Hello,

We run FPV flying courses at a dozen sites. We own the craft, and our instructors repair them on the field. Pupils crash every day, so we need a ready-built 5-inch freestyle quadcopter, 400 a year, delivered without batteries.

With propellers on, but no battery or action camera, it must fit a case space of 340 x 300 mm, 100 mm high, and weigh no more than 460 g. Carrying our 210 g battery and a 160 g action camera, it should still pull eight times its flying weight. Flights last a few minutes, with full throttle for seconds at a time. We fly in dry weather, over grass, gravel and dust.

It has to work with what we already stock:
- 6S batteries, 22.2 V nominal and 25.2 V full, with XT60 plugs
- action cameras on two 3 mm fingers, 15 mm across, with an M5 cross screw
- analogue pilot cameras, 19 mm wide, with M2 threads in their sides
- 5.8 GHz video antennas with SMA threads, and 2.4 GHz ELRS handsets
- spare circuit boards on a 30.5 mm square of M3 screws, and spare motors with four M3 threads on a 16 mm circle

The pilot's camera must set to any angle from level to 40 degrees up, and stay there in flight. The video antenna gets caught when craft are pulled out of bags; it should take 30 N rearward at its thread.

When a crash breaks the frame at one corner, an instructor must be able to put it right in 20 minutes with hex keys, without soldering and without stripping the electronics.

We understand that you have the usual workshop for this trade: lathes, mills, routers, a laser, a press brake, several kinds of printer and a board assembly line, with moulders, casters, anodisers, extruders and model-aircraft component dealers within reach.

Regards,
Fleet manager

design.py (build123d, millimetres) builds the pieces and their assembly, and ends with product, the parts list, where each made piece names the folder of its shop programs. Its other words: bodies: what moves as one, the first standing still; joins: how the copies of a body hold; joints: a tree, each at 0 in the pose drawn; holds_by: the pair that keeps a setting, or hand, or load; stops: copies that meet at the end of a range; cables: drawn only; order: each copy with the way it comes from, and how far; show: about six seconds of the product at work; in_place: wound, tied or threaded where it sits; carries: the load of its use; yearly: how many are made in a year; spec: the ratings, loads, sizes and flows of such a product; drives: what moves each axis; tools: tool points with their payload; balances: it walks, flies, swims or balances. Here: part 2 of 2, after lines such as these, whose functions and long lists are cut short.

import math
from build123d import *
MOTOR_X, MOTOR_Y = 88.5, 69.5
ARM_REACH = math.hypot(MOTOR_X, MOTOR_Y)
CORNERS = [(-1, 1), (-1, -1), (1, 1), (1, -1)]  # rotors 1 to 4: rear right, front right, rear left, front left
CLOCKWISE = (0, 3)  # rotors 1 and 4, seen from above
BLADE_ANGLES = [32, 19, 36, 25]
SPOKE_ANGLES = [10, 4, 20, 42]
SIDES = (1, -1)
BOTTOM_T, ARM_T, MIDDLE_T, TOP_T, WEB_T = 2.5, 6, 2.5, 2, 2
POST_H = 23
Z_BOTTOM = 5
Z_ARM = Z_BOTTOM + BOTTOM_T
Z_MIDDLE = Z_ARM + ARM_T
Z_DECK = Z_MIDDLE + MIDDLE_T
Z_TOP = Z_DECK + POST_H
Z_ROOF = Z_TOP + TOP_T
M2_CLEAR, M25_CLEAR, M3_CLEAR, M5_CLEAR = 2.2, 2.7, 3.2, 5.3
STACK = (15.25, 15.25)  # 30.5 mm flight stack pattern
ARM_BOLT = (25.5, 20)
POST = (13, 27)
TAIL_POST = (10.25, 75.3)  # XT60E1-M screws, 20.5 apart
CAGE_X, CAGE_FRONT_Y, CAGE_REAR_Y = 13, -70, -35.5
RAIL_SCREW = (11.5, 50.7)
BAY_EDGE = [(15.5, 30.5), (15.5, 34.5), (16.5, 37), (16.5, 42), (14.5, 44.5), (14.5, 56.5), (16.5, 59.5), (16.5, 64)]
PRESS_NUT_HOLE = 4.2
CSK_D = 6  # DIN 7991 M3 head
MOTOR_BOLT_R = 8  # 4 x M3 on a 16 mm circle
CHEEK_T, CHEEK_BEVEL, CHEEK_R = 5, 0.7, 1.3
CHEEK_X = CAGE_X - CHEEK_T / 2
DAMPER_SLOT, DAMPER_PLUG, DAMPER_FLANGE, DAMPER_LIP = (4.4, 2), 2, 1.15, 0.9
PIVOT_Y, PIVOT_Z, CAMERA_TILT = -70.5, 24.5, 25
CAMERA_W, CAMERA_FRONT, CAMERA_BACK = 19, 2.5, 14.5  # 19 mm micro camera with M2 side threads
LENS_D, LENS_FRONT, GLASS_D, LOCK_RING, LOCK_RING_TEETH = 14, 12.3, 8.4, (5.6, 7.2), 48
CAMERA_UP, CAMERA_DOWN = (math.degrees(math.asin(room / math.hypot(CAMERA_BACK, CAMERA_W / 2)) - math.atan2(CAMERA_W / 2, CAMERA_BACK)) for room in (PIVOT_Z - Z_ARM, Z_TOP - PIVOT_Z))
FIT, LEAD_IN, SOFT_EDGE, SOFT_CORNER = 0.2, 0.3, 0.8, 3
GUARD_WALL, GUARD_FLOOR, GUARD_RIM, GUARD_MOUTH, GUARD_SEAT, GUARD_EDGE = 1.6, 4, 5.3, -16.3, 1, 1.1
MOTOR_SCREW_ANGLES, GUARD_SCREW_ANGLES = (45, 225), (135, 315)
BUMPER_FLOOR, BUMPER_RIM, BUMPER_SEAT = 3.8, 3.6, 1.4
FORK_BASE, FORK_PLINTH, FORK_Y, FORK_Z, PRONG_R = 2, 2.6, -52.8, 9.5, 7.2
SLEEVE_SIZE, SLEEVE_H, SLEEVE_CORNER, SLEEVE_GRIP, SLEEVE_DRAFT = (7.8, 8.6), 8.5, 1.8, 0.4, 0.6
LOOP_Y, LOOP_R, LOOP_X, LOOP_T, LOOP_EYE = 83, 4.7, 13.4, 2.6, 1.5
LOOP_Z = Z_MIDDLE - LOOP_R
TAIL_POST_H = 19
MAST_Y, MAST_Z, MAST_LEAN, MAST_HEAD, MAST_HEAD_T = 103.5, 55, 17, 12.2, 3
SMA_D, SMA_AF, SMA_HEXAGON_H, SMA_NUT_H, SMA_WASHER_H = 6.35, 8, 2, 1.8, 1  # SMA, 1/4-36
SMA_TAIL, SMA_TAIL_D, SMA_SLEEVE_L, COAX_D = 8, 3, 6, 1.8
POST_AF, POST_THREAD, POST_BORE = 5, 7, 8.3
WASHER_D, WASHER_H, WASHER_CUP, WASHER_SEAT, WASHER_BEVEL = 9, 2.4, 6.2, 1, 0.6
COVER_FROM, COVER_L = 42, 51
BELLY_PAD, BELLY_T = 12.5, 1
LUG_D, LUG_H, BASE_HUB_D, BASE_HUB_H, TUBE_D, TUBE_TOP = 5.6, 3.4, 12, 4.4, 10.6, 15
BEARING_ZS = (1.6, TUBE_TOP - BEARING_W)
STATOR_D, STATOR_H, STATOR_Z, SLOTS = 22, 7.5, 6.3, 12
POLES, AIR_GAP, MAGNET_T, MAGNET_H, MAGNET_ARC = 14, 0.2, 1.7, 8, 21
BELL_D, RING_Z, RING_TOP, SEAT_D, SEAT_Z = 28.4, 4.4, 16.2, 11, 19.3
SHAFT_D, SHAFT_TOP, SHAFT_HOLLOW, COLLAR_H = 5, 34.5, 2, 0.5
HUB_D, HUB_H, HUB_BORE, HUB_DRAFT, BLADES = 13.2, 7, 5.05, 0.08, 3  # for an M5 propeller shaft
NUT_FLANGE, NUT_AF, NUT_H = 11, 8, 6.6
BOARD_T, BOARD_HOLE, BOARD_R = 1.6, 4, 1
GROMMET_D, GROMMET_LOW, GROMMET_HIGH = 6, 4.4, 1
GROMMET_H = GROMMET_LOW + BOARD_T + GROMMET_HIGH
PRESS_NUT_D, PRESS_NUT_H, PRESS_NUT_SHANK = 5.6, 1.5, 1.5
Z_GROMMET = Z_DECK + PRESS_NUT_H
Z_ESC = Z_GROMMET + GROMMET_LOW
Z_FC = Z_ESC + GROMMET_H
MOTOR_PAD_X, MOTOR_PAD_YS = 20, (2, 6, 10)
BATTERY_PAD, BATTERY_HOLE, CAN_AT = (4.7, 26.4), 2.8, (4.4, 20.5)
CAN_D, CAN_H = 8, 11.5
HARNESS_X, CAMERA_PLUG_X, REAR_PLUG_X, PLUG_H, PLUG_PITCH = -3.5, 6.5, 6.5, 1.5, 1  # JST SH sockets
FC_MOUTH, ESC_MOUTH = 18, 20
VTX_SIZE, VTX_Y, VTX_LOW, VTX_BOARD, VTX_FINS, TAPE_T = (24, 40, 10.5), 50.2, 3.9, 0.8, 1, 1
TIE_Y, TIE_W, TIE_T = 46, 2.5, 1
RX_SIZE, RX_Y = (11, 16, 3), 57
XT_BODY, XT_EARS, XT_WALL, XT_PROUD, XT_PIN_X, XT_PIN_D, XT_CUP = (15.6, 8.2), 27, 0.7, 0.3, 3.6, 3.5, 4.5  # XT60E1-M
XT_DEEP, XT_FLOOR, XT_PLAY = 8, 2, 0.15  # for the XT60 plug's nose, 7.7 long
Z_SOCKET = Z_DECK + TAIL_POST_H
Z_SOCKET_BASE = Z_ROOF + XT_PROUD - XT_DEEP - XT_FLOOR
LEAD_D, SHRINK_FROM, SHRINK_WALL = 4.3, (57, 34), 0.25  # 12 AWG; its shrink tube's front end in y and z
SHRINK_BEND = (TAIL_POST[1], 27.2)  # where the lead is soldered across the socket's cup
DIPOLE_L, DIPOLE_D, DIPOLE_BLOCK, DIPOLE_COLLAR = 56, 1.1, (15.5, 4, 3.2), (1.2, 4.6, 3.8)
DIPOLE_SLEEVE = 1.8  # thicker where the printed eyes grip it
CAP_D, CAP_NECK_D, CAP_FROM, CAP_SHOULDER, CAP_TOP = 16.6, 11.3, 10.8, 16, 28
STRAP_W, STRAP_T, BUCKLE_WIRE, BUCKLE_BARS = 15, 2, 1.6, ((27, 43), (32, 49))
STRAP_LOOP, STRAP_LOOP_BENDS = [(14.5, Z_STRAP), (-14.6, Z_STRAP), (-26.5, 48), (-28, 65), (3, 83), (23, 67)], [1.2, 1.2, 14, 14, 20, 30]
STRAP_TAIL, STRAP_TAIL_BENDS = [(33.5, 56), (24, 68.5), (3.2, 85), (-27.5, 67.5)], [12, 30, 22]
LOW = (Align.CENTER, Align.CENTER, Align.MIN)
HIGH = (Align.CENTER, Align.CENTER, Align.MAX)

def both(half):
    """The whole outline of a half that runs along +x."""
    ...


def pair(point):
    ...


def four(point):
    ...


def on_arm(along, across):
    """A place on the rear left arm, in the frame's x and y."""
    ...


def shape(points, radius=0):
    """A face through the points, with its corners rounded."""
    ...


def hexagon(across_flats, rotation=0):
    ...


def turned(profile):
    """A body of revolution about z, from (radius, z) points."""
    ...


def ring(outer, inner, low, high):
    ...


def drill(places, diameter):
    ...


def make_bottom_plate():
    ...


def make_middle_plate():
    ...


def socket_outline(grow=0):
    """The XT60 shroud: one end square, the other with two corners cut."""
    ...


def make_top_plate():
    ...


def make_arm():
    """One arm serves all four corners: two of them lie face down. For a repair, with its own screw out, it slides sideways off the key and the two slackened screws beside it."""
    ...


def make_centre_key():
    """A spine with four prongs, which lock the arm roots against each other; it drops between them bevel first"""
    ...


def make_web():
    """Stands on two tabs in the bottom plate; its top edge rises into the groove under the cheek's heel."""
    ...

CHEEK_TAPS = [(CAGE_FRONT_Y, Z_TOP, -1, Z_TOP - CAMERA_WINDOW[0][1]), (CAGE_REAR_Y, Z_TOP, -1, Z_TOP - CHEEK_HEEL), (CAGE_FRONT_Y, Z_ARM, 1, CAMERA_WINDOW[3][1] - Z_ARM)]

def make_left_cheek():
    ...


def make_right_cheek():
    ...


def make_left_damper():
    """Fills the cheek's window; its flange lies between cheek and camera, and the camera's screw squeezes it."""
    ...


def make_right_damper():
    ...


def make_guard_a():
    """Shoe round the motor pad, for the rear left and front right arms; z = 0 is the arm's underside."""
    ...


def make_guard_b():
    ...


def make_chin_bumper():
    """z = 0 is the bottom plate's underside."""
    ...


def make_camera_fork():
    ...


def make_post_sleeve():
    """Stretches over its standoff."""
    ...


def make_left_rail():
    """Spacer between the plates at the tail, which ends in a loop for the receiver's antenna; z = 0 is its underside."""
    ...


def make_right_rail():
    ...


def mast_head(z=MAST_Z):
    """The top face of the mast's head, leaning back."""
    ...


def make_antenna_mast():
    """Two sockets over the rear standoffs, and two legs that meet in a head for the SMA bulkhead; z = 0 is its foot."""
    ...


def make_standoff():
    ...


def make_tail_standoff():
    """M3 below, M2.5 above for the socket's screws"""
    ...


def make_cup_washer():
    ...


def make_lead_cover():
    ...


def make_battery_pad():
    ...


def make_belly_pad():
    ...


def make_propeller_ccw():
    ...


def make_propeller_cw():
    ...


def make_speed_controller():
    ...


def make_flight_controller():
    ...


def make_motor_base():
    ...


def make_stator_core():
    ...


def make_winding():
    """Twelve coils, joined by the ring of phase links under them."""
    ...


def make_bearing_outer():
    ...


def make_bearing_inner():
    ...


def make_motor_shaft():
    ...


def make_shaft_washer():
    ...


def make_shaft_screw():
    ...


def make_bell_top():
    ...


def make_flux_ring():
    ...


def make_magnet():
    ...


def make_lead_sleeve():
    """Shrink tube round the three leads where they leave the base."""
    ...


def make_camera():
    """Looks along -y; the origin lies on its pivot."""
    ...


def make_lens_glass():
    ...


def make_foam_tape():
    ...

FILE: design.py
def make_transmitter_tray():
    with BuildPart() as tray:
        with BuildSketch():
            RectangleRounded(*VTX_SIZE[:2], 2)
        extrude(amount=VTX_LOW)
    return tray.part


def make_transmitter_board():
    with BuildPart() as plate:
        with BuildSketch():
            RectangleRounded(*VTX_SIZE[:2], 2)
        extrude(amount=VTX_BOARD)
    return plate.part


def make_transmitter_lid():
    """Finned lid with its fan let in."""
    width, length, height = VTX_SIZE[0], VTX_SIZE[1], VTX_SIZE[2] - VTX_LOW - VTX_BOARD - VTX_FINS
    with BuildPart() as lid:
        with BuildSketch():
            RectangleRounded(width, length, 2)
        extrude(amount=height)
        with Locations((0, 0, height)):
            with GridLocations(3, 0, 7, 1):
                Box(1.2, length - 6, VTX_FINS, align=LOW)
            with Locations((0, -3, VTX_FINS)):
                Cylinder(7.5, 3.5, align=HIGH, mode=Mode.SUBTRACT)
                with Locations((0, 0, -0.5)):
                    Cylinder(3, 3, align=HIGH)
                    with PolarLocations(4.8, 7):
                        Box(4.4, 0.6, 3, align=HIGH, rotation=(0, 0, 25))
            with GridLocations(width - 3.5, length - 3.5, 2, 2):
                Box(4.5, 4.5, 2, align=HIGH, mode=Mode.SUBTRACT)
                with Locations((0, 0, -2)):
                    Cylinder(1.3, 1.2, align=LOW)
    return lid.part


def make_cable_tie():
    top = Z_DECK + TAPE_T + VTX_SIZE[2] - VTX_FINS
    waist = BAY_EDGE[4][0]
    bundle = both([(waist, Z_BOTTOM), (waist, Z_DECK), (VTX_SIZE[0] / 2, top), (9.6, top + VTX_FINS)])
    with BuildPart() as tie:
        with BuildSketch(Plane.XZ):
            add(shape(bundle))
            offset(amount=TIE_T)
        extrude(amount=TIE_W / 2, both=True)
        with Locations(Pos(-waist + 0.2, 0, top - 2.8) * Rot(0, 13, 0)):
            Box(3.4, 4.4, 4.6)
        with BuildSketch(Plane.XZ):
            add(shape(bundle))
        extrude(amount=TIE_W, both=True, mode=Mode.SUBTRACT)
    return tie.part


def make_receiver():
    with BuildPart() as receiver:
        Box(*RX_SIZE, align=LOW)
        fillet(receiver.edges().filter_by(Axis.Y), 0.8)
    return receiver.part


def make_dipole():
    with BuildPart() as dipole:
        Box(*DIPOLE_BLOCK)
        with GridLocations(DIPOLE_BLOCK[0], 0, 2, 1):
            Box(*DIPOLE_COLLAR)
        fillet(dipole.edges().filter_by(Axis.X), 0.8)
        with BuildSketch():
            add(shape(both([(1.6, -9), (2.4, -4), (4, -DIPOLE_BLOCK[1] / 2), (4, 0)])))
        extrude(amount=DIPOLE_BLOCK[2] / 2, both=True)
        with Locations(Plane.YZ):
            Cylinder(DIPOLE_SLEEVE / 2, 2 * (LOOP_X + LOOP_T))
            Cylinder(DIPOLE_D / 2, DIPOLE_L)
    return dipole.part


def make_socket_body():
    """z = 0 is its base, which hangs between the tail standoffs; its ears lie on them."""
    with BuildPart() as body:
        with BuildSketch(Plane.XY.offset(Z_SOCKET - Z_SOCKET_BASE)):
            RectangleRounded(XT_EARS, XT_BODY[1], 2)
            drill(pair((TAIL_POST[0], 0)), M25_CLEAR)
        extrude(amount=Z_TOP - Z_SOCKET)
        extrude(socket_outline(), XT_FLOOR + XT_DEEP)
        with BuildSketch(Plane.XY.offset(XT_FLOOR)):
            add(socket_outline(-XT_WALL))
        extrude(amount=XT_DEEP, mode=Mode.SUBTRACT)
        with Locations(*pair((XT_PIN_X, 0))):
            Cylinder(XT_PIN_D / 2, XT_FLOOR, align=LOW, mode=Mode.SUBTRACT)
    return body.part


def make_socket_pin():
    r, top = XT_PIN_D / 2, Z_ROOF - Z_SOCKET_BASE
    with BuildPart() as pin:
        add(turned([(0, -1), (r - 0.1, -1), (r - 0.1, -XT_CUP), (r + 0.35, -XT_CUP), (r + 0.35, 0), (r, 0), (r, top - 0.6), (r - 0.6, top), (0, top)]))
        with Locations((0, 0, top)), PolarLocations(0, 2, 45, 180):
            Box(XT_PIN_D, 0.4, 4, align=HIGH, mode=Mode.SUBTRACT)
    return pin.part


def make_shrink_tube():
    """Shrunk on the lead, round its soldered joint and up the cup to the socket's body, in the frame's places."""
    with BuildPart() as tube:
        with BuildLine():
            Polyline((0, *SHRINK_FROM), (0, *SHRINK_BEND), (0, TAIL_POST[1], Z_SOCKET_BASE))
        with BuildSketch(Plane((0, *SHRINK_FROM), z_dir=SHRINK_WAY)):
            Circle(LEAD_D / 2 + SHRINK_WALL)
            Circle(LEAD_D / 2, mode=Mode.SUBTRACT)
        sweep(transition=Transition.ROUND)
    return tube.part


def make_capacitor():
    r = CAN_D / 2
    return turned([(0, 0), (r, 0), (r, -1.5), (r - 0.4, -2), (r, -2.5), (r, 0.5 - CAN_H), (r - 0.5, -CAN_H), (0, -CAN_H)])


def make_grommet():
    r, neck, top = GROMMET_D / 2, BOARD_HOLE / 2, GROMMET_LOW + BOARD_T
    return turned([(1.5, 0), (r, 0), (r, GROMMET_LOW), (neck, GROMMET_LOW), (neck, top), (r, top), (r - 0.4, GROMMET_H), (1.5, GROMMET_H)])


def make_sma_bulkhead():
    """z = 0 is the top of the mast's head."""
    with BuildPart() as jack:
        with BuildSketch(Plane.XY.offset(-MAST_HEAD_T)):
            hexagon(SMA_AF, 30)
        extrude(amount=-SMA_HEXAGON_H)
        add(turned([(0, -SMA_TAIL), (SMA_TAIL_D / 2, -SMA_TAIL), (SMA_TAIL_D / 2, -MAST_HEAD_T), (SMA_D / 2, -MAST_HEAD_T), (SMA_D / 2, CAP_FROM), (0, CAP_FROM)]))
    return jack.part


def make_sma_sleeve():
    """Shrink tube over the jack's crimp and the start of its lead."""
    top, crimp, bore = -MAST_HEAD_T - SMA_HEXAGON_H, SMA_TAIL_D / 2, COAX_D / 2 + 0.1
    inside = [(crimp, top), (crimp, -SMA_TAIL), (bore, -SMA_TAIL - 2), (bore, -SMA_TAIL - SMA_SLEEVE_L)]
    return turned(inside + [(r + 0.4, z) for r, z in inside[::-1]])


def make_sma_nut():
    with BuildPart() as nut:
        with BuildSketch():
            hexagon(SMA_AF)
        extrude(amount=SMA_NUT_H)
        r = SMA_AF / 2
        add(turned([(SMA_D / 2, 0), (r, 0), (r + 0.8, 0.4), (r + 0.8, SMA_NUT_H - 0.4), (r, SMA_NUT_H), (SMA_D / 2, SMA_NUT_H)]), mode=Mode.INTERSECT)
    return nut.part


def make_sma_washer():
    """A split spring washer, pressed flat between the two nuts."""
    with BuildPart() as washer:
        add(ring(SMA_AF + 1, SMA_D + FIT, 0, SMA_WASHER_H))
        Box(0.6, SMA_AF, SMA_WASHER_H, align=(Align.CENTER, Align.MAX, Align.MIN), mode=Mode.SUBTRACT)
    return washer.part


def make_antenna_plug():
    with BuildPart() as plug:
        with BuildSketch(Plane.XY.offset(CAP_FROM)):
            hexagon(SMA_AF - 0.2, 15)
        extrude(amount=-3.2)
        with Locations((0, 0, CAP_FROM)):
            Cylinder(SMA_AF / 2, 3, align=LOW)
            Cylinder(SMA_D / 2, 3.2, align=HIGH, mode=Mode.SUBTRACT)
    return plug.part


def make_antenna_cap():
    r, neck = CAP_D / 2, CAP_NECK_D / 2
    with BuildPart() as cap:
        with BuildSketch(Plane.XZ) as side:
            with BuildLine():
                Polyline((r, CAP_SHOULDER), (r, CAP_TOP), (0, CAP_TOP), (0, CAP_FROM + 3), (SMA_AF / 2, CAP_FROM + 3), (SMA_AF / 2, CAP_FROM), (neck, CAP_FROM))
                TangentArc((neck, CAP_FROM), (r, CAP_SHOULDER), tangent=(0, 1))
            make_face()
            fillet([v for v in side.vertices() if v.X > SMA_AF / 2 + 1], 0.8)
        revolve(axis=Axis.Z)
    return cap.part


def make_strap_buckle():
    """A ring of steel wire, in the frame's places."""
    low, high = (Vector(x, 0, z) for x, z in BUCKLE_BARS)
    span = (high - low).length
    with BuildPart() as buckle:
        with BuildLine(Plane((low + high) / 2, x_dir=high - low, z_dir=(high - low).cross(Vector(0, 1, 0)))) as wire:
            FilletPolyline(*[(sx * span / 2, sy * (STRAP_W / 2 + 2)) for sx, sy in ((1, 1), (-1, 1), (-1, -1), (1, -1))], radius=1.8, close=True)
        with BuildSketch(Plane(low, z_dir=(0, 1, 0))):
            Circle(BUCKLE_WIRE / 2)
        sweep(path=wire.wire())
    return buckle.part


def webbing(way, bends):
    with BuildPart(mode=Mode.PRIVATE) as band:
        with BuildSketch(Plane.XZ):
            with BuildLine():
                offset(FilletPolyline(*way, radius=bends), STRAP_T / 2)
            make_face()
        extrude(amount=STRAP_W / 2, both=True)
    return band.part


def make_battery_strap():
    """Hook-and-loop webbing as it stands without a pack, in the frame's places: sewn round the buckle's lower bar, and turned back round the upper one."""
    sewn, (x, z) = BUCKLE_BARS
    wrap = (BUCKLE_WIRE + STRAP_T) / 2
    with BuildPart() as strap:
        add(webbing([(x + wrap, z), *STRAP_TAIL], STRAP_TAIL_BENDS))
        with BuildSketch(), Locations((STRAP_TAIL[-1][0], 0)):
            RectangleRounded(3 * x, STRAP_W + FIT, STRAP_W / 3, align=(Align.MIN, Align.CENTER))
        extrude(amount=2 * z, mode=Mode.INTERSECT)
        add(webbing([sewn, *STRAP_LOOP, (x - wrap, z)], STRAP_LOOP_BENDS))
        with Locations(Plane.XZ), Locations(*BUCKLE_BARS):
            Cylinder(BUCKLE_WIRE / 2 + STRAP_T + FIT, STRAP_W)
            Cylinder(BUCKLE_WIRE / 2, STRAP_W, mode=Mode.SUBTRACT)
    return strap.part


# ================================================================ bought: fasteners
def shank(d, length):
    return [(0, -length), (d / 2 - 0.12 * d, -length), (d / 2, 0.12 * d - length)]


def with_socket(body, top, key, deep):
    with BuildPart() as screw:
        add(body)
        with BuildSketch(Plane.XY.offset(top)):
            hexagon(key)
        extrude(amount=-deep, mode=Mode.SUBTRACT)
    return screw.part


def button_screw(d, length, head, high, key):
    with BuildPart() as screw:
        with BuildSketch(Plane.XZ):
            with BuildLine():
                Polyline((0.2 * head, high), (0, high), *shank(d, length), (d / 2, 0), (head / 2, 0), (head / 2, 0.15 * high))
                RadiusArc((head / 2, 0.15 * high), (0.2 * head, high), -0.55 * head)
            make_face()
        revolve(axis=Axis.Z)
    return with_socket(screw.part, high, key, 0.65 * high)


def cap_screw(d, length, head, key):
    return with_socket(turned(shank(d, length) + [(d / 2, 0), (head / 2, 0), (head / 2, 0.9 * d), (head / 2 - 0.08 * d, d), (0, d)]), d, key, 0.55 * d)


def make_button_m3(length):
    return button_screw(3, length, 5.7, 1.65, 2)


def countersunk_screw(d, length, head, key):
    return with_socket(turned(shank(d, length) + [(d / 2, (d - head) / 2), (head / 2, 0), (0, 0)]), 0, key, 0.4 * d)


def make_press_nut():
    """Its knurl, 4.7 over the teeth, cuts into the plate; the shank is drawn plain"""
    shank_r, r = PRESS_NUT_HOLE / 2 + 0.02, PRESS_NUT_D / 2
    return turned([(1.5, -PRESS_NUT_SHANK), (shank_r, -PRESS_NUT_SHANK), (shank_r, 0), (r, 0), (r, PRESS_NUT_H), (1.5, PRESS_NUT_H)])


def make_stack_nut():
    with BuildPart() as nut:
        with BuildSketch():
            hexagon(5.5)
        extrude(amount=2.4)
        add(turned([(0, 0), (2.75, 0), (3.2, 0.34), (3.2, 2.06), (2.75, 2.4), (0, 2.4)]), mode=Mode.INTERSECT)
        add(turned([(0, 2.4), (2.6, 2.4), (2.6, 3.5), (2.2, 4), (0, 4)]))
        Cylinder(1.5, 4, align=LOW, mode=Mode.SUBTRACT)
    return nut.part


def make_propeller_nut():
    r = NUT_AF / 2
    with BuildPart() as nut:
        with BuildSketch():
            hexagon(NUT_AF)
        extrude(amount=NUT_H - 1.6)
        add(turned([(0, 0), (NUT_FLANGE / 2, 0), (NUT_FLANGE / 2, 0.8), (r, 1.9), (r, NUT_H - 0.7), (r - 0.7, NUT_H), (0, NUT_H)]))
        Cylinder(SHAFT_D / 2, NUT_H, align=LOW, mode=Mode.SUBTRACT)
    return nut.part


# ================================================================ places
UNDER = Rot(180, 0, 0)
HEADINGS = [math.degrees(math.atan2(sy * MOTOR_Y, sx * MOTOR_X)) for sx, sy in CORNERS]
MOTORS = [Pos(sx * MOTOR_X, sy * MOTOR_Y, Z_MIDDLE) * Rot(0, 0, heading) for (sx, sy), heading in zip(CORNERS, HEADINGS)]
ROTORS = [Pos(sx * MOTOR_X, sy * MOTOR_Y, Z_MIDDLE) for sx, sy in CORNERS]
BELLS = [place * Rot(0, 0, angle) for place, angle in zip(ROTORS, SPOKE_ANGLES)]
PROPS = [place * Pos(0, 0, SEAT_Z) * Rot(0, 0, angle) for place, angle in zip(ROTORS, BLADE_ANGLES)]
ARMS = [Pos(0, 0, Z_ARM + ARM_T / 2) * Rot(180 * (sy < 0), 180 * (sx < 0), 0) for sx, sy in CORNERS]
CAMERA = Pos(0, PIVOT_Y, PIVOT_Z) * Rot(-CAMERA_TILT, 0, 0)
CAMERA_SIDES = [Pos(s * (CHEEK_X + DAMPER_PLUG), PIVOT_Y, PIVOT_Z) * Rot(0, 90 * s, 0) for s in SIDES]
MAST = mast_head().location
VTX = Pos(0, VTX_Y, Z_DECK + TAPE_T)
SHRINK_WAY = (0, SHRINK_BEND[0] - SHRINK_FROM[0], SHRINK_BEND[1] - SHRINK_FROM[1])


def at(points, z):
    return [Pos(x, y, z) for x, y in points]


def under_motors(angles, seat):
    """The screws' places under each arm; those in a B guard are mirrored."""
    return [place * Rot(0, 0, -angle if k in CLOCKWISE else angle) * Pos(MOTOR_BOLT_R, 0, -ARM_T - seat) * UNDER for k, place in enumerate(MOTORS) for angle in angles]


def upright(x):
    """Stands a piece that is drawn in the frame's y and z at this x."""
    return Plane.YZ.offset(x).location


if __name__ == "__main__":
    arm, web, post, tail_post, sleeve, washer, cover = make_arm(), make_web(), make_standoff(), make_tail_standoff(), make_post_sleeve(), make_cup_washer(), make_lead_cover()

    guard_a, guard_b, prop_cw, prop_ccw = make_guard_a(), make_guard_b(), make_propeller_cw(), make_propeller_ccw()
    base, core, winding, outer, inner, lead_sleeve = make_motor_base(), make_stator_core(), make_winding(), make_bearing_outer(), make_bearing_inner(), make_lead_sleeve()
    shaft, shaft_washer, shaft_screw, bell, flux_ring, magnet = make_motor_shaft(), make_shaft_washer(), make_shaft_screw(), make_bell_top(), make_flux_ring(), make_magnet()
    m3 = {length: make_button_m3(length) for length in (8, 14, 16, 32)}
    motor_screw, guard_screw, m2_screw, csk_screw = cap_screw(3, 9, 5.5, 2.5), cap_screw(3, 10, 5.5, 2.5), cap_screw(2, 6, 3.8, 1.5), countersunk_screw(3, 8, CSK_D, 2)
    socket_screw, rail_screw, m2_washer, sma_nut = button_screw(2.5, 12, 4.5, 1.3, 1.5), button_screw(2, 8, 3.5, 1.3, 1.3), ring(5, 2.2, 0, 0.3), make_sma_nut()
    press_nut, stack_nut, prop_nut, grommet, pin, can = make_press_nut(), make_stack_nut(), make_propeller_nut(), make_grommet(), make_socket_pin(), make_capacitor()
    shrink_tube = make_shrink_tube()
    assembly = Compound(children=[
        Pos(0, 0, Z_BOTTOM) * make_bottom_plate(),  # Bottom plate-1
        Pos(0, 0, Z_MIDDLE) * make_middle_plate(),  # Middle plate-1
        Pos(0, 0, Z_TOP) * make_top_plate(),  # Top plate-1
        *[place * arm for place in ARMS],  # Arm
        Pos(0, 0, Z_MIDDLE) * UNDER * make_centre_key(),  # Centre key-1
        *[upright(s * CAGE_X - WEB_T / 2) * web for s in SIDES],  # Lattice web
        upright(CHEEK_X) * make_left_cheek(),  # Left cheek-1
        upright(-CHEEK_X) * make_right_cheek(),  # Right cheek-1
        upright(CHEEK_X) * make_left_damper(),  # Left damper-1
        upright(-CHEEK_X) * make_right_damper(),  # Right damper-1
        *[place * Rot(0, 0, 30) * post for place in at(four(POST), Z_DECK)],  # Standoff
        *[place * Rot(0, 0, 30) * tail_post for place in at(pair(TAIL_POST), Z_DECK)],  # Tail standoff
        *[place * sleeve for place in at(four(POST), Z_TOP - SLEEVE_H)],  # Standoff sleeve
        *[place * UNDER * washer for place in at(four(STACK) + four(ARM_BOLT), Z_BOTTOM)],  # Cup washer
        *[MOTORS[k] * Pos(0, 0, -ARM_T) * guard_a for k in (1, 2)],  # Arm guard A
        *[MOTORS[k] * Pos(0, 0, -ARM_T) * guard_b for k in (0, 3)],  # Arm guard B
        Pos(0, 0, Z_BOTTOM) * make_chin_bumper(),  # Chin bumper-1
        Pos(0, 0, Z_ROOF) * make_camera_fork(),  # Camera fork-1
        Pos(0, 0, Z_ARM) * make_left_rail(),  # Left tail rail-1
        Pos(0, 0, Z_ARM) * make_right_rail(),  # Right tail rail-1
        Pos(0, 0, Z_DECK) * make_antenna_mast(),  # Antenna mast-1
        *[Rot(0, 0, heading) * Pos(COVER_FROM, 0, Z_MIDDLE) * cover for heading in HEADINGS],  # Lead cover
        Pos(0, 0, Z_ROOF) * make_battery_pad(),  # Battery pad-1
        Pos(0, 0, Z_BOTTOM - BELLY_T) * make_belly_pad(),  # Belly pad-1
        *[PROPS[k] * prop_cw for k in CLOCKWISE],  # Propeller CW
        *[PROPS[k] * prop_ccw for k in range(4) if k not in CLOCKWISE],  # Propeller CCW
        *[place * Pos(0, 0, HUB_H) * prop_nut for place in PROPS],  # Propeller nut
        *[place * base for place in MOTORS],  # Motor base
        *[place * core for place in MOTORS],  # Stator core
        *[place * winding for place in MOTORS],  # Stator winding
        *[place * lead_sleeve for place in MOTORS],  # Motor lead sleeve
        *[place * Pos(0, 0, z) * outer for place in MOTORS for z in BEARING_ZS],  # Motor bearing outer ring
        *[place * Pos(0, 0, z) * inner for place in BELLS for z in BEARING_ZS],  # Motor bearing inner ring
        *[place * shaft for place in BELLS],  # Motor shaft
        *[place * shaft_washer for place in BELLS],  # Shaft washer
        *[place * Pos(0, 0, BEARING_ZS[0] - 0.5) * UNDER * shaft_screw for place in BELLS],  # Shaft screw
        *[place * bell for place in BELLS],  # Bell top
        *[place * flux_ring for place in BELLS],  # Flux ring
        *[place * Rot(0, 0, 360 * k / POLES) * magnet for place in BELLS for k in range(POLES)],  # Rotor magnet
        Pos(0, 0, Z_ESC) * make_speed_controller(),  # Speed controller-1
        Pos(0, 0, Z_FC) * make_flight_controller(),  # Flight controller-1
        *[place * can for place in at(pair(CAN_AT), Z_ESC)],  # Capacitor
        *[place * grommet for z in (Z_GROMMET, Z_GROMMET + GROMMET_H) for place in at(four(STACK), z)],  # Grommet
        CAMERA * make_camera(),  # Camera-1
        CAMERA * Plane.XZ.offset(LENS_FRONT - 1.5).location * make_lens_glass(),  # Camera lens-1
        VTX * make_foam_tape(),  # Foam tape-1
        VTX * make_transmitter_tray(),  # Transmitter tray-1
        VTX * Pos(0, 0, VTX_LOW) * make_transmitter_board(),  # Transmitter board-1
        VTX * Pos(0, 0, VTX_LOW + VTX_BOARD) * make_transmitter_lid(),  # Transmitter lid-1
        Pos(0, TIE_Y, 0) * make_cable_tie(),  # Cable tie-1
        Pos(0, RX_Y, Z_ARM) * make_receiver(),  # Receiver-1
        Pos(0, LOOP_Y, LOOP_Z) * make_dipole(),  # Receiver antenna-1
        Pos(0, TAIL_POST[1], Z_SOCKET_BASE) * make_socket_body(),  # Battery socket-1
        *[place * pin for place in at(pair((XT_PIN_X, TAIL_POST[1])), Z_SOCKET_BASE)],  # Socket pin
        *[Pos(s * XT_PIN_X, 0, 0) * shrink_tube for s in SIDES],  # Shrink tube
        MAST * make_sma_bulkhead(),  # SMA bulkhead-1
        MAST * make_sma_sleeve(),  # SMA sleeve-1
        *[MAST * Pos(0, 0, z) * Rot(0, 0, angle) * sma_nut for z, angle in ((0, 30), (SMA_NUT_H + SMA_WASHER_H, 0))],  # SMA nut
        MAST * Pos(0, 0, SMA_NUT_H) * make_sma_washer(),  # SMA washer-1
        MAST * make_antenna_plug(),  # Video antenna plug-1
        MAST * make_antenna_cap(),  # Video antenna cap-1
        make_battery_strap(),  # Battery strap-1
        make_strap_buckle(),  # Strap buckle-1
        *[place * press_nut for place in at(four(STACK) + four(ARM_BOLT), Z_DECK)],  # Press nut
        *[place * UNDER * m3[32] for place in at(four(STACK), Z_BOTTOM - WASHER_SEAT)],  # Stack screw
        *[place * UNDER * m3[14] for place in at(four(ARM_BOLT), Z_BOTTOM - WASHER_SEAT)],  # Arm screw
        *[place * UNDER * m3[16] for place in at(four(POST), Z_BOTTOM)],  # Standoff screw
        *[place * UNDER * m3[8] for place in at(pair(TAIL_POST), Z_MIDDLE)],  # Tail screw
        *[place * UNDER * m3[8] for place in at(pair((CAGE_X, CAGE_FRONT_Y)), Z_BOTTOM - BUMPER_SEAT)],  # Chin screw
        *[place * m3[8] for y in (CAGE_FRONT_Y, CAGE_REAR_Y) for place in at(pair((CAGE_X, y)), Z_ROOF + FORK_BASE)],  # Fork screw
        *[place * csk_screw for place in at(four(POST), Z_ROOF)],  # Top plate screw
        *[place * socket_screw for place in at(pair(TAIL_POST), Z_ROOF)],  # Socket screw
        *[place * UNDER * rail_screw for place in at(pair(RAIL_SCREW), Z_BOTTOM)],  # Rail screw
        *[place * stack_nut for place in at(four(STACK), Z_GROMMET + 2 * GROMMET_H)],  # Stack nut
        *[place * motor_screw for place in under_motors(MOTOR_SCREW_ANGLES, 0)],  # Motor screw
        *[place * guard_screw for place in under_motors(GUARD_SCREW_ANGLES, GUARD_SEAT)],  # Guard screw
        *[place * m2_washer for place in CAMERA_SIDES],  # Camera washer
        *[place * Pos(0, 0, 0.3) * m2_screw for place in CAMERA_SIDES],  # Camera screw
    ])


# ================================================================ product
def copies(name, *numbers):
    return [f"{name}-{n}" for n in numbers]


def all_of(name, count):
    return copies(name, *range(1, count + 1))


def made(folder, material, finish, **more):
    return {"folder": folder, "material": material, "finish": finish, **more}


def bought(name, material, finish, grams, *threads):
    return {"bought": name, "material": material, "finish": finish, "grams": grams, **({"threads": list(threads)} if threads else {})}


def locked(size, finish="stainless steel"):
    """A standard screw with a locking patch on its thread: the whole frame shakes."""
    return {"bought": f"{size} with thread-lock patch", "finish": finish}


def thread(male, d, pitch, start, end):
    return {"male": male, "d": d, "pitch": pitch, "from": list(start), "to": list(end)}


def along_z(male, d, pitch, start, end):
    return thread(male, d, pitch, (0, 0, start), (0, 0, end))


def cheek_threads(side):
    return [thread(False, 3, 0.5, (y, z, side * CHEEK_T / 2), (y, z + way * depth, side * CHEEK_T / 2)) for y, z, way, depth in CHEEK_TAPS]


CARBON_STOCK = "T700 carbon fibre sheet, twill faced"
CARBON = "phenolic laminate"
PRINTED = "PA12"
CARBON_LOOK, ORANGE, RED, SMOKE = "#29292c plastic", "#f28410 plastic", "#d8362f paint", "#66646a clear plastic"
MOTOR = "brushless outrunner motor 2207.5, 1920 KV, 25.2 V, 40 A, shaft 5"
FPV_CAMERA = "FPV camera 19 mm, 1/1.8 inch, analog, 5 V 0.8 W"
TRANSMITTER = "video transmitter 5.8 GHz 2.5 W, 7 to 36 V, with fan"
SOCKET = "XT60E1-M panel socket, 60 A"
BULKHEAD = "SMA bulkhead jack on RG178 lead"
STRAP = "hook-and-loop battery strap 15 x 250, with steel buckle"
ANTENNA = "video antenna 5.8 GHz RHCP, SMA"
SMA_PITCH = 25.4 / 36
LUGS = [(MOTOR_BOLT_R * math.cos(math.radians(a)), MOTOR_BOLT_R * math.sin(math.radians(a))) for a in range(45, 360, 90)]
PROPELLERS = ["Propeller CW-1", "Propeller CCW-1", "Propeller CCW-2", "Propeller CW-2"]
GUARDS = ["Arm guard B-1", "Arm guard A-1", "Arm guard A-2", "Arm guard B-2"]
ROTOR_NAMES = ["rear right rotor", "front right rotor", "rear left rotor", "front left rotor"]
HANDS = ("Left", "Right")


def stator_parts(n):
    return [f"{name}-{n}" for name in ("Motor base", "Stator core", "Stator winding", "Motor lead sleeve")] + copies("Motor bearing outer ring", 2 * n - 1, 2 * n)


def rotor_parts(n):
    return ([f"{name}-{n}" for name in ("Motor shaft", "Shaft washer", "Shaft screw", "Bell top", "Flux ring")] + copies("Motor bearing inner ring", 2 * n - 1, 2 * n)
            + copies("Rotor magnet", *range(POLES * (n - 1) + 1, POLES * n + 1)))


def put(names, way=(0, 0, 1), travel=40):
    return {"put": [names] if isinstance(names, str) else names, "from": list(way), "travel": travel}


def lead(d, finish, *way):
    """A cable on the frame, through (point, direction) pairs; the camera's end names its body."""
    return {"d": d, "finish": finish, "through": [[stop[2] if len(stop) > 2 else "frame", list(stop[0]), list(stop[1])] for stop in way]}


def motor_lead(sx, sy, k):
    across, pad_y = (k - 1) * 1.85, MOTOR_PAD_YS[k]
    inward = on_arm(-1, 0)
    way = [((*on_arm(ARM_REACH - BASE_HUB_D / 2, across), Z_MIDDLE + 1.6), (*inward, 0)),
           ((*on_arm(COVER_FROM + COVER_L, across), Z_MIDDLE + 1.5), (*inward, 0)),
           ((*on_arm(COVER_FROM + 6, across), Z_MIDDLE + 1), (*inward, 0)),
           ((*on_arm(COVER_FROM, across), Z_MIDDLE + 1.8), (*inward, 0.35)),
           ((*on_arm(COVER_FROM - 4, across - 0.3), Z_DECK + 1.5), (*on_arm(-1, -0.2), 0.7)),
           ((MOTOR_PAD_X + 6, pad_y + 6 - k, Z_ESC + 1.6), (-0.7, -0.8, 0.4)),
           ((MOTOR_PAD_X + 0.6, pad_y + 0.4, Z_ESC + BOARD_T + 0.9), (-0.8, -0.6, -0.1))]
    return lead(1.7, "black rubber", *[((sx * p[0], sy * p[1], p[2]), (sx * d[0], sy * d[1], d[2])) for p, d in way])


def battery_lead(side, finish):
    cup = Vector(side * XT_PIN_X, *SHRINK_BEND) - Vector(SHRINK_WAY).normalized() * XT_PIN_D / 2
    return lead(LEAD_D, finish, ((side * BATTERY_PAD[0], BATTERY_PAD[1], Z_ESC + BOARD_T + 0.5), (0, 0.15, 1)), ((side * 4.2, 42, 36.3), (0, 1, 0.15)),
                ((side * XT_PIN_X, *SHRINK_FROM), SHRINK_WAY), (tuple(cup), SHRINK_WAY))


def pins(count):
    return [PLUG_PITCH * (k - (count - 1) / 2) for k in range(count)]


def in_camera(*point):
    return tuple((CAMERA * Pos(*point)).position)


Z_PLUG = Z_FC + BOARD_T + PLUG_H
DOWN, BACK, AHEAD = (0, 0, -1), (0, 1, 0), (0, -1, 0)
MAST_DOWN = tuple(-mast_head().z_dir)
WIRE_COLOURS = ["red plastic", "black plastic", "yellow plastic", "white plastic"]

# Supply rails and what they feed:
#   VBAT 22.2 V (25.2 V full): 6S pack > XT60 socket > two 12 AWG leads > speed controller, with two 330 uF cans across its tabs and a suppressor on each board.
#     The lasting torque turns a propeller at 24,900 rpm, which takes 62 % of the pack's voltage: 24 A in each motor are 60 A from the pack. A burst draws 156 A for a few seconds.
#   Motors 1 to 4, 24 A lasting and 40 A peak: one three-phase bridge of 40 V transistors each on the speed controller > three 20 AWG leads under the arm's cover.
#     No encoders or brakes: the bridges read the back-EMF and brake electrically.
#   VBAT 1 A, four throttle signals and the current signal: eight-way harness between speed controller and flight controller.
#   5 V 2 A, from the flight controller's converter or from USB, each through its own diode: camera (three wires) and receiver (four wires in a five-way plug,
#     which the transmitter's socket won't take). 3.3 V 0.5 A: processor, gyros, barometer, memory.
#   Video transmitter: VBAT, ground, video and control from the flight controller (four wires); RG178 lead to the SMA bulkhead. Receiver: lead to its T antenna.
#   Stop: the radio's arming switch, or loss of the link, ends the throttle signals; pulling the XT60 plug isolates everything.
#     Such a craft has no fuse: the flight controller watches the pack's voltage and current.
# The thin wires end at the mouths of their sockets; their plugs aren't drawn
CABLES = [motor_lead(sx, sy, k) for sx, sy in CORNERS for k in range(3)]
CABLES += [battery_lead(-1, "red plastic"), battery_lead(1, "black rubber")]
CABLES += [lead(0.8, colour, ((HARNESS_X + x, -ESC_MOUTH, Z_ESC - PLUG_H), AHEAD), ((HARNESS_X + x, -ESC_MOUTH - 5.5, (Z_ESC + Z_PLUG - PLUG_H) / 2), (0, 0, 1)), ((HARNESS_X + x, -FC_MOUTH, Z_PLUG), BACK))
           for x, colour in zip(pins(8), WIRE_COLOURS[:2] + ["grey plastic"] * 6)]
# The camera's wires hang in a loop, with slack for the whole tilt.
CABLES += [lead(0.8, colour, ((CAMERA_PLUG_X + x, -FC_MOUTH, Z_PLUG), AHEAD), ((5 + x, -28, 32.5), (-0.1, -1, -0.2)), ((3.5 + x, -37, 24), (-0.1, -0.5, -1)), ((2 + x, -47, 19), (-0.1, -1, 0.1)),
                (in_camera(x, CAMERA_BACK, 5), tuple(Vector(in_camera(0, -1, 0)) - Vector(in_camera(0, 0, 0))), "camera")) for x, colour in zip(pins(3), WIRE_COLOURS)]
CABLES += [lead(0.8, colour, ((REAR_PLUG_X + x, FC_MOUTH, Z_PLUG), BACK), ((8.3 + x * 0.7, 23.8, 28.5), (0.2, 0.7, -0.7)), ((8.9 + x * 0.8, VTX_Y - VTX_SIZE[1] / 2, 25), BACK))
           for x, colour in zip(pins(4), WIRE_COLOURS)]
# The receiver's wires go down beside the battery tab, behind the cans, and through the middle plate's window.
CABLES += [lead(0.8, colour, ((-REAR_PLUG_X + x, FC_MOUTH, Z_PLUG), (-0.2, 1, -0.1)), ((-8.6 + x * 0.5, 22.7 + x * 0.6, 28.9), (-0.45, 0.4, -0.8)), ((-10.3, 22.8 + x * 0.9, 22.7), DOWN),
                ((-6 - x * 0.2, 26.6 + x * 0.8, 17.9), (0.9, 0.45, -0.4)), ((-0.8 - x, 35.5, 10.3), (0, 1, -0.3)), ((-2 - x, RX_Y - RX_SIZE[1] / 2, Z_ARM + RX_SIZE[2] / 2), BACK))
           for x, colour in zip(pins(4), WIRE_COLOURS)]
CABLES += [lead(COAX_D, "#d9a48a plastic", ((-2, VTX_Y + VTX_SIZE[1] / 2, 21), BACK), ((-2, 84, 21.5), (0, 1, 0.25)), ((-1, 95, 31), (0.1, 0.5, 1)),
                *[(tuple((MAST * Pos(0, 0, -z)).position), tuple(mast_head().z_dir)) for z in (SMA_TAIL + SMA_SLEEVE_L + 1, SMA_TAIL)]),
           lead(1.1, "black rubber", ((0, RX_Y + RX_SIZE[1] / 2, LOOP_Z), BACK), ((0, LOOP_Y - 9, LOOP_Z), BACK))]

product = {
    "name": "5-inch FPV quadcopter",  # sold without a battery
    "yearly": 400,
    "pieces": {
        "Bottom plate": made("bottom_plate", CARBON, CARBON_LOOK),
        "Middle plate": made("middle_plate", CARBON, CARBON_LOOK),
        "Top plate": made("top_plate", CARBON, CARBON_LOOK),
        "Arm": made("arm", CARBON, CARBON_LOOK),
        "Centre key": made("centre_key", CARBON, CARBON_LOOK),
        "Lattice web": made("web", CARBON, CARBON_LOOK),
        "Left cheek": made("left_cheek", "aluminium 7075-T6", "black anodised", threads=cheek_threads(1)),
        "Right cheek": made("right_cheek", "aluminium 7075-T6", "black anodised", threads=cheek_threads(-1)),
        "Left damper": made("left_damper", "silicone", "black rubber"),
        "Right damper": made("right_damper", "silicone", "black rubber"),
        "Standoff": made("standoff", "aluminium 6061-T6", "black anodised", threads=[along_z(False, 3, 0.5, 0, POST_THREAD), along_z(False, 3, 0.5, POST_H, POST_H - POST_THREAD)]),
        "Tail standoff": made("tail_standoff", "aluminium 6061-T6", "black anodised",
                              threads=[along_z(False, 3, 0.5, 0, POST_THREAD), along_z(False, 2.5, 0.45, TAIL_POST_H, TAIL_POST_H - POST_THREAD)]),
        "Standoff sleeve": made("standoff_sleeve", "TPE", "#f28410 rubber"),
        "Cup washer": made("cup_washer", "aluminium 6061-T6", "grey anodised"),
        "Arm guard A": made("arm_guard_a", PRINTED, ORANGE),
        "Arm guard B": made("arm_guard_b", PRINTED, ORANGE),
        "Chin bumper": made("chin_bumper", PRINTED, ORANGE),
        "Camera fork": made("camera_fork", PRINTED, ORANGE),
        "Left tail rail": made("left_rail", PRINTED, ORANGE),
        "Right tail rail": made("right_rail", PRINTED, ORANGE),
        "Antenna mast": made("antenna_mast", PRINTED, ORANGE),
        "Lead cover": made("lead_cover", "PVC", "#333336 plastic"),
        "Battery pad": made("battery_pad", "rubber", "#939396 rubber"),
        "Belly pad": made("belly_pad", "rubber", "#77767b rubber"),
        "Propeller CW": made("propeller_cw", "PC", SMOKE),
        "Propeller CCW": made("propeller_ccw", "PC", SMOKE),
        "Speed controller": made("speed_controller", "FR4", "black plastic"),
        "Flight controller": made("flight_controller", "FR4", "black plastic"),
        "Motor base": bought(MOTOR, "aluminium 7075", RED, 3, *[thread(False, 3, 0.5, (x, y, 0), (x, y, LUG_H)) for x, y in LUGS]),
        "Stator core": bought(MOTOR, "silicon steel", "dark grey paint", 8),
        "Stator winding": bought(MOTOR, "copper", "#552c16 paint", 5),
        "Motor lead sleeve": bought(MOTOR, "polyolefin", "black rubber", 0.1),
        "Motor bearing outer ring": bought(MOTOR, "bearing steel", "steel", 0.7),
        "Motor bearing inner ring": bought(MOTOR, "bearing steel", "steel", 0.3),
        "Motor shaft": bought(MOTOR, "titanium", "stainless steel", 2, along_z(True, 5, 0.8, SEAT_Z + 4, SHAFT_TOP), along_z(False, 2.5, 0.45, BEARING_ZS[0], BEARING_ZS[0] + 5)),
        "Shaft washer": bought(MOTOR, "brass", "brass", 0.1),
        "Shaft screw": bought(MOTOR, "steel", "blackened steel", 0.3, along_z(True, 2.5, 0.45, 0, -5)),
        "Bell top": bought(MOTOR, "aluminium 7075", "bronze", 1.5),
        "Flux ring": bought(MOTOR, "steel", RED, 6),
        "Rotor magnet": bought(MOTOR, "neodymium N52H", "nickel", 0.42),
        "Propeller nut": bought("flanged nylon-insert lock nut M5, aluminium", "aluminium 7075", "#d42a1c paint", 0.6, along_z(False, 5, 0.8, 0, NUT_H)),
        "Capacitor": bought("sleeved polymer capacitor 330 uF 35 V, 8 x 11.5", "aluminium", "#2b2733 plastic", 1.1),
        "Grommet": bought("stack grommet M3 for a 4 mm hole", "silicone", "black rubber", 0.15),
        "Camera": bought(FPV_CAMERA, "ABS", "#1b1b1d plastic", 5.7, *[thread(False, 2, 0.4, (s * CAMERA_W / 2, 0, 0), (s * (CAMERA_W / 2 - 4), 0, 0)) for s in SIDES]),
        "Camera lens": bought(FPV_CAMERA, "glass", "#10181c glass", 0.3),
        "Foam tape": bought("double-sided foam tape pad, 1 thick", "foam", "black rubber", 0.2),
        "Transmitter tray": bought(TRANSMITTER, "aluminium", "black anodised", 5),
        "Transmitter board": bought(TRANSMITTER, "FR4", "#c8352c plastic", 3),
        "Transmitter lid": bought(TRANSMITTER, "aluminium", "black anodised", 7),
        "Cable tie": bought("nylon zip tie, 2.5 wide, drawn round the rear bay", "PA6", "black plastic", 0.3),
        "Receiver": bought("ELRS receiver 2.4 GHz, 5 V, in shrink tube", "FR4", "black plastic", 1),
        "Receiver antenna": bought("T antenna 2.4 GHz in a soft moulded jacket, with U.FL lead", "TPE", "black rubber", 1.5),
        "Battery socket": bought(SOCKET, "PA6", "black plastic", 1.8),
        "Socket pin": bought(SOCKET, "brass", "gold", 0.8),
        "Shrink tube": bought("heat-shrink tube 6, cut to length", "polyolefin", "black rubber", 0.1),
        "SMA bulkhead": bought(BULKHEAD, "brass", "gold", 3, along_z(True, SMA_D, SMA_PITCH, -MAST_HEAD_T, CAP_FROM)),
        "SMA sleeve": bought(BULKHEAD, "polyolefin", "black rubber", 0.1),
        "SMA nut": bought("SMA panel nut 1/4-36", "brass", "gold", 0.35, along_z(False, SMA_D, SMA_PITCH, 0, SMA_NUT_H)),
        "SMA washer": bought("SMA split spring washer 1/4", "phosphor bronze", "gold", 0.25),
        "Video antenna plug": bought(ANTENNA, "brass", "gold", 2, along_z(False, SMA_D, SMA_PITCH, CAP_FROM - 3.2, CAP_FROM)),
        "Video antenna cap": bought(ANTENNA, "PC", "#dc1f1a plastic", 2.7),
        "Battery strap": bought(STRAP, "nylon cloth", "#232326 rubber", 4.5),
        "Strap buckle": bought(STRAP, "steel", "nickel", 0.8),
        "Press nut": bought("knurled broaching nut M3 for a 4.2 mm hole in laminate", "steel", "blackened steel", 0.3, along_z(False, 3, 0.5, -PRESS_NUT_SHANK, PRESS_NUT_H)),
        "Stack screw": locked("ISO7380 M3x32"),
        "Arm screw": locked("ISO7380 M3x14"),
        "Standoff screw": locked("ISO7380 M3x16"),
        "Tail screw": locked("ISO7380 M3x8"),
        "Chin screw": locked("ISO7380 M3x8"),
        "Fork screw": locked("ISO7380 M3x8"),
        "Top plate screw": bought("countersunk socket screw DIN 7991 M3x8 with thread-lock patch", "stainless steel", "stainless steel", 0.5, along_z(True, 3, 0.5, -1.5, -8)),
        "Socket screw": bought("button head socket screw M2.5x12, head 4.5, with thread-lock patch", "stainless steel", "stainless steel", 0.5, along_z(True, 2.5, 0.45, 0, -12)),
        "Rail screw": bought("thread-forming button head screw M2x8", "stainless steel", "stainless steel", 0.3, along_z(True, 2, -0.4, 0, -8)),
        "Stack nut": {"bought": "ISO10511 M3"},
        "Motor screw": bought("socket cap screw M3x9 for motors, with thread-lock patch", "steel", "blackened steel", 0.8, along_z(True, 3, 0.5, 0, -9)),
        "Guard screw": locked("ISO4762 M3x10", "blackened steel"),
        "Camera washer": {"bought": "ISO7089 M2"},
        "Camera screw": {"bought": "ISO4762 M2x6 with nylon patch", "finish": "blackened steel"},  # DIN 267-28: it holds by friction, puts no adhesive on the camera's ABS, and can be reset
    },
    "bodies": {
        "frame": ["Bottom plate-1"],
        **{name: rotor_parts(n) + [PROPELLERS[n - 1], f"Propeller nut-{n}"] for n, name in enumerate(ROTOR_NAMES, 1)},
        "camera": ["Camera-1", "Camera lens-1"] + all_of("Camera washer", 2) + all_of("Camera screw", 2),
    },
    "joins": [
        *[[nut, "Middle plate-1", "press"] for nut in all_of("Press nut", 8)],
        *[[f"Standoff sleeve-{n}", f"Standoff-{n}", "press"] for n in range(1, 5)],
        *[["Receiver antenna-1", f"{hand} tail rail-1", "press"] for hand in HANDS],
        *[[can, "Speed controller-1", "solder"] for can in all_of("Capacitor", 2)],
        # Each of these is adhesive tape or a self-adhesive back, which peels off for a repair
        *[[f"Lead cover-{n}", f"Arm-{n}", "glue"] for n in range(1, 5)],
        ["Battery pad-1", "Top plate-1", "glue"],
        ["Belly pad-1", "Bottom plate-1", "glue"],
        ["Receiver-1", "Bottom plate-1", "glue"],
        ["Foam tape-1", "Middle plate-1", "glue"],
        ["Transmitter tray-1", "Foam tape-1", "glue"],
        ["Cable tie-1", "Transmitter lid-1", "tie"],
        ["Battery strap-1", "Top plate-1", "tie"],
    ],
    "joints": [
        *[{"name": name, "type": "hinge", "on": "frame", "moves": name, "at": [sx * MOTOR_X, sy * MOTOR_Y, Z_MIDDLE + STATOR_Z], "axis": [0, 0, -1 if k in CLOCKWISE else 1]}
          for k, (name, (sx, sy)) in enumerate(zip(ROTOR_NAMES, CORNERS))],
        {"name": "camera tilt", "type": "hinge", "on": "frame", "moves": "camera", "at": [0, PIVOT_Y, PIVOT_Z], "axis": [-1, 0, 0], "range": [-CAMERA_DOWN - CAMERA_TILT, CAMERA_UP - CAMERA_TILT],
         "holds_by": ["Left damper-1", "Camera-1"]},
    ],

    "stops": [{"joint": "camera tilt", "at": CAMERA_UP - CAMERA_TILT, "between": ["Camera-1", "Bottom plate-1"]},
              {"joint": "camera tilt", "at": -CAMERA_DOWN - CAMERA_TILT, "between": ["Camera-1", "Top plate-1"]}],
    # 1920 KV gives 0.005 N m an ampere: 24 A lasting, 39 A peak; 31,300 rpm under its propeller.
    "drives": [{"joint": name, "by": [f"Stator core-{n}", f"Flux ring-{n}"], "rated": 0.12, "peak": 0.19, "speed": 31300 * 6, "brake": False} for n, name in enumerate(ROTOR_NAMES, 1)],
    "tools": [{"on": "Camera fork-1", "at": [0, FORK_Y, Z_ROOF + FORK_Z], "payload_kg": 0.16}],
    "balances": True,
    "cables": CABLES,
    "order": [
        put("Bottom plate-1"),
        # The bottom plate lies on a jig, whose pins stand in the spare stack holes and the arm screws' holes and place the arms; the arms place the key.
        *[put(arm) for arm in all_of("Arm", 4)],
        put("Centre key-1"),
        put("Receiver-1"),
        {"group": "tail", "steps": [put("Receiver antenna-1"), put("Left tail rail-1", (1, 0, 0)), put("Right tail rail-1", (-1, 0, 0))]},
        put("@tail"),
        put(all_of("Rail screw", 2), DOWN),
        {"group": "deck", "steps": [put("Middle plate-1"), put(all_of("Press nut", 8)), put(all_of("Tail standoff", 2)), put(all_of("Tail screw", 2), DOWN)]},
        put("@deck"),
        put(all_of("Cup washer", 8), DOWN),
        put(all_of("Stack screw", 4), DOWN),
        put(all_of("Standoff", 4)),
        put(all_of("Standoff screw", 4), DOWN),
        put(all_of("Arm screw", 4), DOWN),
        *[put(stator_parts(n) + rotor_parts(n)) for n in range(1, 5)],
        put(all_of("Motor screw", 8), DOWN),
        put(GUARDS, DOWN),
        put(all_of("Guard screw", 8), DOWN),
        {"group": "speed controller", "steps": [put("Speed controller-1"), put(all_of("Capacitor", 2), DOWN), put(copies("Grommet", 1, 2, 3, 4), DOWN)]},
        put("@speed controller"),
        put(all_of("Lead cover", 4)),
        {"group": "flight controller", "steps": [put("Flight controller-1"), put(copies("Grommet", 5, 6, 7, 8), DOWN)]},
        put("@flight controller"),
        put(all_of("Stack nut", 4)),
        put("Foam tape-1"),
        put(["Transmitter tray-1", "Transmitter board-1", "Transmitter lid-1"]),
        {"put": ["Cable tie-1"], "in_place": "tied"},
        put(all_of("Standoff sleeve", 4)),
        put(all_of("Lattice web", 2)),
        {"group": "cage", "steps": [
            put(["Camera-1", "Camera lens-1"]),
            *[put(name, (side, 0, 0), 20) for n, (hand, side) in enumerate(zip(HANDS, SIDES), 1) for name in (f"{hand} damper-1", f"{hand} cheek-1", f"Camera washer-{n}", f"Camera screw-{n}")]]},
        put("@cage"),
        put("Chin bumper-1", DOWN),
        put(all_of("Chin screw", 2), DOWN),
        {"group": "mast", "steps": [put("Antenna mast-1"), put(["SMA bulkhead-1", "SMA sleeve-1"], MAST_DOWN), *[put(name, mast_head().z_dir) for name in ("SMA nut-1", "SMA washer-1", "SMA nut-2")],
                                    put(["Video antenna plug-1", "Video antenna cap-1"], mast_head().z_dir)]},
        put("@mast"),
        put(all_of("Shrink tube", 2)),
        put(["Battery socket-1"] + all_of("Socket pin", 2)),
        {"put": ["Top plate-1"], "path": [[0, 0, 3], [0, -15, 0], [0, 0, 50]]},
        put(all_of("Top plate screw", 4) + all_of("Socket screw", 2)),
        put("Camera fork-1"),
        put(all_of("Fork screw", 4)),
        put("Battery pad-1"),
        put("Belly pad-1", DOWN),
        {"put": ["Battery strap-1", "Strap buckle-1"], "in_place": "threaded"},
        put(PROPELLERS),
        put(all_of("Propeller nut", 4)),
    ],
    "show": [
        {"move": {"camera tilt": -CAMERA_TILT}, "seconds": 0.8},
        {"move": {name: 360 for name in ROTOR_NAMES}, "seconds": 1.2, "steady": True},
        {"move": {**{name: 1800 for name in ROTOR_NAMES}, "camera tilt": 45 - CAMERA_TILT}, "seconds": 2, "steady": True},
        {"move": {**{name: 3600 if k in CLOCKWISE else 2880 for k, name in enumerate(ROTOR_NAMES)}, "camera tilt": 0}, "seconds": 2, "steady": True},
    ],
    "carries": [{"on": ["Battery pad-1"], "newtons": 27}],  # a 6S pack of 210 g at 13 times its weight, under full thrust
    "spec": {
        "grams": 415,
        "volts": 22.2,
        # Full thrust on a front and a rear arm, which the other two mirror, and a knock on the antenna.
        "loads": [{"on": f"Motor base-{n}", "newtons": 20, "way": [0, 0, 1], "at": [sx * MOTOR_X, sy * MOTOR_Y, Z_MIDDLE]} for n, (sx, sy) in enumerate(CORNERS[:2], 1)]
        + [{"on": "SMA bulkhead-1", "newtons": 30, "way": [0, 1, 0], "at": list((MAST * Pos(0, 0, CAP_FROM)).position)}],
        "mates": [["Speed controller-1", "holes 30.5"], ["Motor base-1", "PCD 16"]],
    },
}
